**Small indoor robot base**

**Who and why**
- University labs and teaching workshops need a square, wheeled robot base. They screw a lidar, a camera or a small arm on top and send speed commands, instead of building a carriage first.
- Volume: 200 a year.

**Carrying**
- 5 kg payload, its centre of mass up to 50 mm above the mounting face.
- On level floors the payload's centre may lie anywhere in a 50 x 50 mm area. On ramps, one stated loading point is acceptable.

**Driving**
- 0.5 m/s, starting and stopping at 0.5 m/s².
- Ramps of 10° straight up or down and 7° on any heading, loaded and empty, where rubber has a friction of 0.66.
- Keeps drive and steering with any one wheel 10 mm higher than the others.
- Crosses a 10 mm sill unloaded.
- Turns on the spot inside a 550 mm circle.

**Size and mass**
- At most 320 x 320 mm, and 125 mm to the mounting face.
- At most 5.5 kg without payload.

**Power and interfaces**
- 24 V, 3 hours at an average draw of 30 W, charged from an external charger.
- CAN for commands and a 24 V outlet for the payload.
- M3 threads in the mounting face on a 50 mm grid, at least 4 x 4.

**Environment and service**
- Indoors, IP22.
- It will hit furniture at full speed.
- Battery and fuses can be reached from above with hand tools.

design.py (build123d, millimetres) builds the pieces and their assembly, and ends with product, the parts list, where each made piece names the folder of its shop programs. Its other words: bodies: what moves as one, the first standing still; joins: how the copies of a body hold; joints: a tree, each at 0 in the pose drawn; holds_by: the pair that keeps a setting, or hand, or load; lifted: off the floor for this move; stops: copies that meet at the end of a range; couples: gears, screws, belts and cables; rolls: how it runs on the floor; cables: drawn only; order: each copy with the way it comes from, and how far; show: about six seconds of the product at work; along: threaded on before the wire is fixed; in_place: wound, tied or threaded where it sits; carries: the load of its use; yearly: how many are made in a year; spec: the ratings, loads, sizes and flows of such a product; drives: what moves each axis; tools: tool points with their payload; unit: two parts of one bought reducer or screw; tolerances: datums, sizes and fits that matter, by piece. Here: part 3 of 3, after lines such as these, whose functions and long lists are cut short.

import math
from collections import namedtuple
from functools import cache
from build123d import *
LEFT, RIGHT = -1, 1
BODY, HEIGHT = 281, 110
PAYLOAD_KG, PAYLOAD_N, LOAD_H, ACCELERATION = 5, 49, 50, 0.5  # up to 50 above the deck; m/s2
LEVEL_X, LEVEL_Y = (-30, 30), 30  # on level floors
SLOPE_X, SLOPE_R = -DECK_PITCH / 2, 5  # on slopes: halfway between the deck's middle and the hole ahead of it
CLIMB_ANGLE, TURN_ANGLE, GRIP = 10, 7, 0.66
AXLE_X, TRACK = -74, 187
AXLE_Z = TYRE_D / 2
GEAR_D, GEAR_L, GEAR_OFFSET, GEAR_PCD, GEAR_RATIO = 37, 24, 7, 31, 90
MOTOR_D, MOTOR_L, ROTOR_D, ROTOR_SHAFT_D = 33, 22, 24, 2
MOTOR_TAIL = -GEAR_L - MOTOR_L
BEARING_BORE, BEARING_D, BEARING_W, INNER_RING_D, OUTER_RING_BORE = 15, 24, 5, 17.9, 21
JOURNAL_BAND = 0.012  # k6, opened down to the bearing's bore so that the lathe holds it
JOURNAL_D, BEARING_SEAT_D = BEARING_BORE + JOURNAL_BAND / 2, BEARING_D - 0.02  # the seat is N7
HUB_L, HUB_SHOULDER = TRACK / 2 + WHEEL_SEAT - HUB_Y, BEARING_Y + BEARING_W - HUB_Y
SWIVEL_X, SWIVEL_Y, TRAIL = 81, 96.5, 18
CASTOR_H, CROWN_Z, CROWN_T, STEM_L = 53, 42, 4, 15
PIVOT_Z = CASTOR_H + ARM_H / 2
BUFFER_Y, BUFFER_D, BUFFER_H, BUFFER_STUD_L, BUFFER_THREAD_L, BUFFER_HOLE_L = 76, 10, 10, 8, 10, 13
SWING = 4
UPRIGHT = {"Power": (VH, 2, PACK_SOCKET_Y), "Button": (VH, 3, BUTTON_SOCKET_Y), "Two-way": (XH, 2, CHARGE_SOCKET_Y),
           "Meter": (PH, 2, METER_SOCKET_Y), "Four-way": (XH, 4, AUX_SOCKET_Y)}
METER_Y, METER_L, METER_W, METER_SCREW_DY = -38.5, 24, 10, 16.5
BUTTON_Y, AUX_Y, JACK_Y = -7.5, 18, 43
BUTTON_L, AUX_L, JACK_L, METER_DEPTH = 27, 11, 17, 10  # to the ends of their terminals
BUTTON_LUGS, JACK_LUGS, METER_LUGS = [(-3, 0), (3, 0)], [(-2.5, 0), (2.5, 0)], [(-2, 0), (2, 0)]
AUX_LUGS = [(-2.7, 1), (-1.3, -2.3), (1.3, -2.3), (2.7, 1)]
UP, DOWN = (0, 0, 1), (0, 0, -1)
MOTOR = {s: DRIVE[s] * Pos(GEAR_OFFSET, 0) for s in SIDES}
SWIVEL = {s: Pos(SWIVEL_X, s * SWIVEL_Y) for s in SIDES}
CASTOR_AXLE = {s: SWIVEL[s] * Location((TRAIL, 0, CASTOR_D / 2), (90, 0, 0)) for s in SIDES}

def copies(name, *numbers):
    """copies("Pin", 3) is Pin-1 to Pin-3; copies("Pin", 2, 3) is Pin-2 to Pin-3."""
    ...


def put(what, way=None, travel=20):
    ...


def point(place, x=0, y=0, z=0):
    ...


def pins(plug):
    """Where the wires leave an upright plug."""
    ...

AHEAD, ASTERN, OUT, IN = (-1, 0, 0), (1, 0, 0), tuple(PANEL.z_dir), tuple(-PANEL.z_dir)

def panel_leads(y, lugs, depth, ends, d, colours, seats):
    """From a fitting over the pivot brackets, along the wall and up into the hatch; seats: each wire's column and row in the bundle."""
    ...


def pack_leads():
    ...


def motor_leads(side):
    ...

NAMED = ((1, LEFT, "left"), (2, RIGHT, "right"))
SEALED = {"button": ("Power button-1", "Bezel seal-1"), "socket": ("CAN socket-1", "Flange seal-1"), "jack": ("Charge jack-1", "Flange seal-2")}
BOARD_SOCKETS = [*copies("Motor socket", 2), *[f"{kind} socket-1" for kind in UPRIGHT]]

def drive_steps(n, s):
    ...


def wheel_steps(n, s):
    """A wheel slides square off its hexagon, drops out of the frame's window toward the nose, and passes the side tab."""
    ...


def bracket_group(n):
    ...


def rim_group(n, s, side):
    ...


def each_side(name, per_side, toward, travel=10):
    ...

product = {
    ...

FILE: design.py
    "tolerances": {"Wheel hub": {"features": [{"at": [JOURNAL_D / 2, 0, HUB_SHOULDER - BEARING_W / 2], "size": [-JOURNAL_BAND / 2, JOURNAL_BAND / 2]}]}},
    "bodies": {
        "frame": ["Chassis-1"],
        "swing arm": ["Swing arm-1", *copies("Pivot bush", 2), *copies("Buffer", 2), *copies("Castor stem", 2)],
        **{f"{side} wheel": [f"{name}-{n}" for name in ("Output shaft", "Wheel hub", "Bearing inner ring", "Wheel", "Tyre", "Wheel washer", "Wheel screw")] + copies("Set screw", 2 * n - 1, 2 * n) for n, _, side in NAMED},
        **{f"{side} rotor": [f"Motor rotor-{n}"] for n, _, side in NAMED},
        **{f"{side} fork": [f"Castor fork-{n}"] for n, _, side in NAMED},
        **{f"{side} castor": [f"Castor core-{n}", f"Castor tread-{n}"] for n, _, side in NAMED},
    },
    # Set screws, wheel and motor screws, pivot bolts, castor stems and buffers go in with thread locker, which is not listed as a join
    "joins": [
        # the nuts, studs and standoffs are self-clinching: the sheet flows into their undercut
        *[[part, host, "press"] for host, parts in {
            "Chassis-1": copies("Flange nut", 6) + copies("Flange stud", 2) + copies("Foot stud", 4) + copies("Skid nut", 4),
            "Pivot bracket-1": copies("Bracket nut", 2) + copies("Ear nut", 4), "Pivot bracket-2": copies("Bracket nut", 3, 4) + copies("Ear nut", 5, 8),
            "Board tray-1": copies("Tray nut", 4) + copies("Standoff", 4), "Rear panel-1": copies("Panel nut", 2), "Upper frame-1": copies("Tab nut", 2) + copies("Lid post", 4),
            "Swing arm-1": copies("Pivot bush", 2)}.items() for part in parts],
        ["Hatch seal-1", "Upper frame-1", "glue"],
        *[[f"Seam insert-{n}", "Upper frame-1", "glue"] for n in (1, 2)],
        *[[seal, "Deck-1", "glue"] for seal in ("Tail seal-1", "Dam seal-1")],
        ["Tray trim-1", "Board tray-1", "clamp"],
        *[[nut, "Upper frame-1", hold] for nut in copies("Side nut", 4) for hold in ("clamp", "snap")],
        *[[f"Bearing inner ring-{n}", f"Wheel hub-{n}", "press"] for n in (1, 2)],
        *[[f"Bearing outer ring-{n}", f"Wheel carrier-{n}", "press"] for n in (1, 2)],
        ["Battery pad-1", "Chassis-1", "glue"],
        ["Battery stop-1", "Pivot bracket-1", "glue"],
        *[[tie, "Chassis-1", "tie"] for tie in copies("Cable tie", 4)],
        *[[f"Battery strap-{n}", held, "tie"] for n in (1, 2) for held in ("Battery-1", "Chassis-1")],
        *[[socket, "Control board-1", "solder"] for socket in BOARD_SOCKETS],
        # the plugs are keyed and held by their own ramps or latches, and pull out by hand
        *[[f"{kind} plug-1", f"{kind} socket-1", "press"] for kind in UPRIGHT],
        *[[f"Motor plug-{2 * n - 1}", f"Motor socket-{n}", "press"] for n in (1, 2)],
        *[[f"Motor plug-{2 * n}", f"Encoder board-{n}", "press"] for n in (1, 2)],
    ],
    "joints": [
        *[{"name": f"{side} wheel", "type": "hinge", "on": "frame", "moves": f"{side} wheel", "at": [AXLE_X, s * TRACK / 2, AXLE_Z], "axis": [0, -1, 0]} for _, s, side in NAMED],
        *[{"name": f"{side} rotor", "type": "hinge", "on": "frame", "moves": f"{side} rotor", "at": point(MOTOR[s], z=MOTOR_TAIL + MOTOR_L / 2), "axis": [0, -1, 0]} for _, s, side in NAMED],
        {"name": "swing", "type": "hinge", "on": "frame", "moves": "swing arm", "at": [SWIVEL_X, 0, PIVOT_Z], "axis": [1, 0, 0], "range": [-SWING, SWING], "holds_by": "load", "lifted": True},
        *[{"name": f"{side} swivel", "type": "hinge", "on": "swing arm", "moves": f"{side} fork", "at": point(SWIVEL[s], z=CROWN_Z), "axis": [0, 0, 1]} for _, s, side in NAMED],
        *[{"name": f"{side} castor", "type": "hinge", "on": f"{side} fork", "moves": f"{side} castor", "at": point(CASTOR_AXLE[s]), "axis": [0, -1, 0]} for _, s, side in NAMED],
    ],
    "stops": [{"joint": "swing", "at": s * SWING, "between": [f"Buffer-{n}", "Chassis-1"]} for n, s, _ in NAMED],
    "couples": [{"follows": f"{side} rotor", "drive": f"{side} wheel", "ratio": GEAR_RATIO, "between": [f"Motor rotor-{n}", f"Output shaft-{n}"], "unit": True} for n, _, side in NAMED],
    # 12 mN m at 8600 rpm through 90:1 at 65%; the peak is set by the bridge's 1.65 A limit. Loaded, on 10 deg and at 0.5 m/s2, the heavier wheel needs 0.6 N m
    "drives": [{"joint": f"{side} wheel", "by": [f"Motor stator-{n}", f"Motor rotor-{n}"], "rated": 0.7, "peak": 1.8, "speed": 573, "brake": False} for n, _, side in NAMED],
    "rolls": {"along": [-1, 0, 0], "wheels": [[f"{side} wheel", f"Tyre-{n}"] for n, _, side in NAMED] + [[f"{side} castor", f"Castor tread-{n}"] for n, _, side in NAMED]},
    # With the full load in its zone, the lighter tyre keeps 17 N when it stops in reverse on 10 deg, and 8 N on the level. Payload screws go 8 deep at most.
    # With it at the zones' front limit, shorting the motors at 0.5 m/s down 10 deg lifts the tail by under 2 deg, of the 17 that would tip it
    "tools": [{"on": "Deck-1", "at": [SLOPE_X, 0, HEIGHT], "payload_kg": PAYLOAD_KG}],
    "carries": [{"on": ["Deck-1"], "newtons": PAYLOAD_N}],
    # Rails:
    #   24 V pack (29.4 V full), 10 A: battery, J1, fuse F1, then J2 and the power button, which cuts every rail but the charge line
    #   24 V drives, 2 x 1.65 A peak: bridges U3 and U4, J6 and J7, red and white wires to the left and right motor; they brake by shorting
    #   24 V accessory, 3 A: fuse F2, J4, red and black wires to the GX12 socket; its yellow and green wires are CAN high and low, from U2,
    #     which stands 58 V on them, behind the 33 V suppressors D5 and D6
    #   24 V meter, 20 mA: fuse F4, J5, two wires to the voltmeter
    #   29.4 V charge, 2 A, regulated by the external mains charger: jack, J3, fuse F3 and diode D2, to the pack ahead of the button
    #   5 V, 0.3 A: converter U5, for the transceiver U2;  3.3 V, 0.15 A: regulator U6, for the controller U1, U2's logic pins and both encoders
    #   encoders: blue and black wires carry 3.3 V and ground, yellow and green the A and B signals, through J6 and J7 to two timers of U1
    # The panel's terminals are sleeved with adhesive heat-shrink, which is left undrawn
    "cables": [
        *pack_leads(),
        *panel_leads(BUTTON_Y, BUTTON_LUGS, BUTTON_L, pins("Button")[::2], 2, ("orange", "red"), [(1, -0.5), (1, 0.5)]),
        *panel_leads(AUX_Y, AUX_LUGS, AUX_L, pins("Four-way"), 1.6, ("red", "black", "yellow", "green"), [(1, -1), (1, 0), (1, 1), (0, -1)]),
        *panel_leads(JACK_Y, JACK_LUGS, JACK_L, pins("Two-way"), 1.6, ("red", "black"), [(0, 0), (0, 1)]),
        *panel_leads(METER_Y, METER_LUGS, METER_DEPTH, pins("Meter"), 1.3, ("red", "black"), [(0, -0.5), (0, 0.5)]),
        *motor_leads(LEFT),
        *motor_leads(RIGHT),
    ],
    # With deck and lid off, battery, fuses and upright plugs come out through the hatch; with the front shell off, the wheels, and then each carrier with its hub.
    "order": [
        put("Chassis-1"), put([*copies("Flange nut", 6), *copies("Flange stud", 2), *copies("Foot stud", 4)], DOWN, 12), put(copies("Skid nut", 4), UP, 12),
        {"group": "beam", "steps": [put("Swing arm-1"), put("Pivot bush-1", AHEAD), put("Pivot bush-2", ASTERN), put("Pivot sleeve-1", AHEAD, 30), put(copies("Buffer", 2), UP)]},
        bracket_group(1), put("@bracket 1", UP, 70), put(copies("Foot locknut", 2), UP, 10), *each_side("Ear screw", 2, 1),
        # the arm is hung on the front bracket alone; the rear one drops in behind it, and its bolt draws it onto the sleeve before its foot is fixed
        {"put": ["@beam"], "path": [[2, 0, -BUFFER_H], [0, -200, 0]]}, put("Pivot bolt-1", AHEAD),
        bracket_group(2), {"put": ["@bracket 2"], "path": [[0.25, 0, 0], [0, 0, 70]]}, put("Pivot bolt-2", ASTERN), put(copies("Foot locknut", 3, 4), UP, 10),
        put("Bottom plate-1", DOWN), put(copies("Plate screw", 4), DOWN),
        put("Nose skid-1", DOWN), put(copies("Skid screw", 4), DOWN),
        *[put([f"Castor {part}-{n}" for part in ("stem", "fork", "core", "tread")], DOWN, 30) for n in (1, 2)],
        *drive_steps(1, LEFT), *drive_steps(2, RIGHT),
        put("Motor plug-2", AHEAD, 8), put("Motor plug-4", AHEAD, 8),
        {"group": "board", "steps": [put("Control board-1"), put(BOARD_SOCKETS, UP, 10)]},
        {"group": "tray", "steps": [put("Board tray-1"), *each_side("Tray nut", 2, -1), put(copies("Standoff", 4), DOWN, 10), put("Tray trim-1", ASTERN, 10), put("@board", UP), put(copies("Board screw", 4), UP)]},
        put("@tray", UP, 50), *each_side("Tray screw", 2, 1), put(["Motor plug-1", "Motor plug-3"], AHEAD, 8),
        put("Battery pad-1", UP, 70), put("Battery stop-1", AHEAD, 10), put("Battery-1", UP, 70), {"put": copies("Battery strap", 2), "in_place": "threaded"},
        *[{"group": name, "steps": [put(fitting), put(seal, IN, 30)]} for name, (fitting, seal) in SEALED.items()],
        {"group": "meter", "steps": [put("Voltmeter-1"), put("Meter gasket-1", OUT, 10)]},
        {"group": "panel", "steps": [put("Rear panel-1"), put(copies("Panel nut", 2), AHEAD, 10), *[put(f"@{name}", OUT, 35) for name in SEALED],
                                     put(["Button nut-1", *copies("Socket nut", 2)], IN, 30), put("@meter", IN), put(copies("Meter screw", 2), OUT, 10)]},
        put("@panel", ASTERN, 40), *each_side("Panel screw", 2, 1),
        put([f"{kind} plug-1" for kind in UPRIGHT if kind != "Power"], UP), {"put": copies("Cable tie", 4), "in_place": "tied"},
        *[rim_group(*named) for named in NAMED],
        {"group": "top", "steps": [put("Upper frame-1"), put(copies("Tab nut", 2), ASTERN, 10), put(copies("Side nut", 2), AHEAD), put(copies("Side nut", 3, 4), ASTERN),
                                   put(copies("Lid post", 4), DOWN, 12), put("Hatch seal-1", UP), put("@left rim", UP), put("@right rim", UP), put(copies("Rim screw", 8), DOWN, 10),
                                   put(copies("Deck post", 4), UP), put(copies("Post screw", 4), DOWN, 10)]},
        put("@top", UP, 70), put([*copies("Frame screw", 6), *copies("Frame locknut", 2)], UP),
        *wheel_steps(1, LEFT), *wheel_steps(2, RIGHT),
        put("Power plug-1", UP), put("Hatch lid-1", UP), put(copies("Lid screw", 4), UP),
        put("Front shell-1", AHEAD, 170), put(copies("Shell screw", 2), AHEAD), put("Shell screw-3", (0, LEFT, 0)), put("Shell screw-4", (0, RIGHT, 0)),
        put("Rear shell-1", ASTERN, 190), put(copies("Shell screw", 5, 6), ASTERN), put("Shell screw-7", (0, LEFT, 0)), put("Shell screw-8", (0, RIGHT, 0)),
        *each_side("Seam insert", 1, 1),
        {"group": "deck", "steps": [put("Deck-1"), put("Tail seal-1", ASTERN, 10), put("Dam seal-1", DOWN, 10)]},
        put("@deck", UP), put(copies("Deck screw", 4), UP),
    ],
    "show": [
        {"move": {"roll": 400}, "seconds": 2},
        {"move": {"left swivel": 180, "right swivel": -180}, "seconds": 0.8},
        {"move": {"roll": 0}, "seconds": 2},
        {"move": {"left swivel": 360, "right swivel": -360}, "seconds": 0.8},
        {"move": {"swing": SWING}, "seconds": 0.4},
        {"move": {"swing": -SWING}, "seconds": 0.5},
        {"move": {"swing": 0}, "seconds": 0.3},
    ],
    # Drips that pass the deck's holes and sides fall on lid and upper frame, and run off at the tyres and past the ends of the dam.
    # What runs off the deck's rear edge crosses the tail seal and runs down the outside of the panel, whose fittings are sealed
    "spec": {"size": [282, 282, HEIGHT], "grams": 5100, "volts": 24, "watts": 30, "ip": 22, "run_hours": 3,
             "payload": {"kg": PAYLOAD_KG, "centre_above_deck": LOAD_H, "acceleration": ACCELERATION, "floor_friction": GRIP,
                         "level": {"x": list(LEVEL_X), "y": [-LEVEL_Y, LEVEL_Y]},
                         "slope": {"centre": [SLOPE_X, 0], "radius": SLOPE_R, "degrees_straight": CLIMB_ANGLE, "degrees_any_heading": TURN_ANGLE}},
             "loads": [*[{"joint": f"{side} wheel", "newton_metres": 1.8} for _, _, side in NAMED],
                       {"on": "Deck-1", "newtons": PAYLOAD_N, "way": list(DOWN), "at": [LEVEL_X[0], LEVEL_Y, HEIGHT]}]},
}
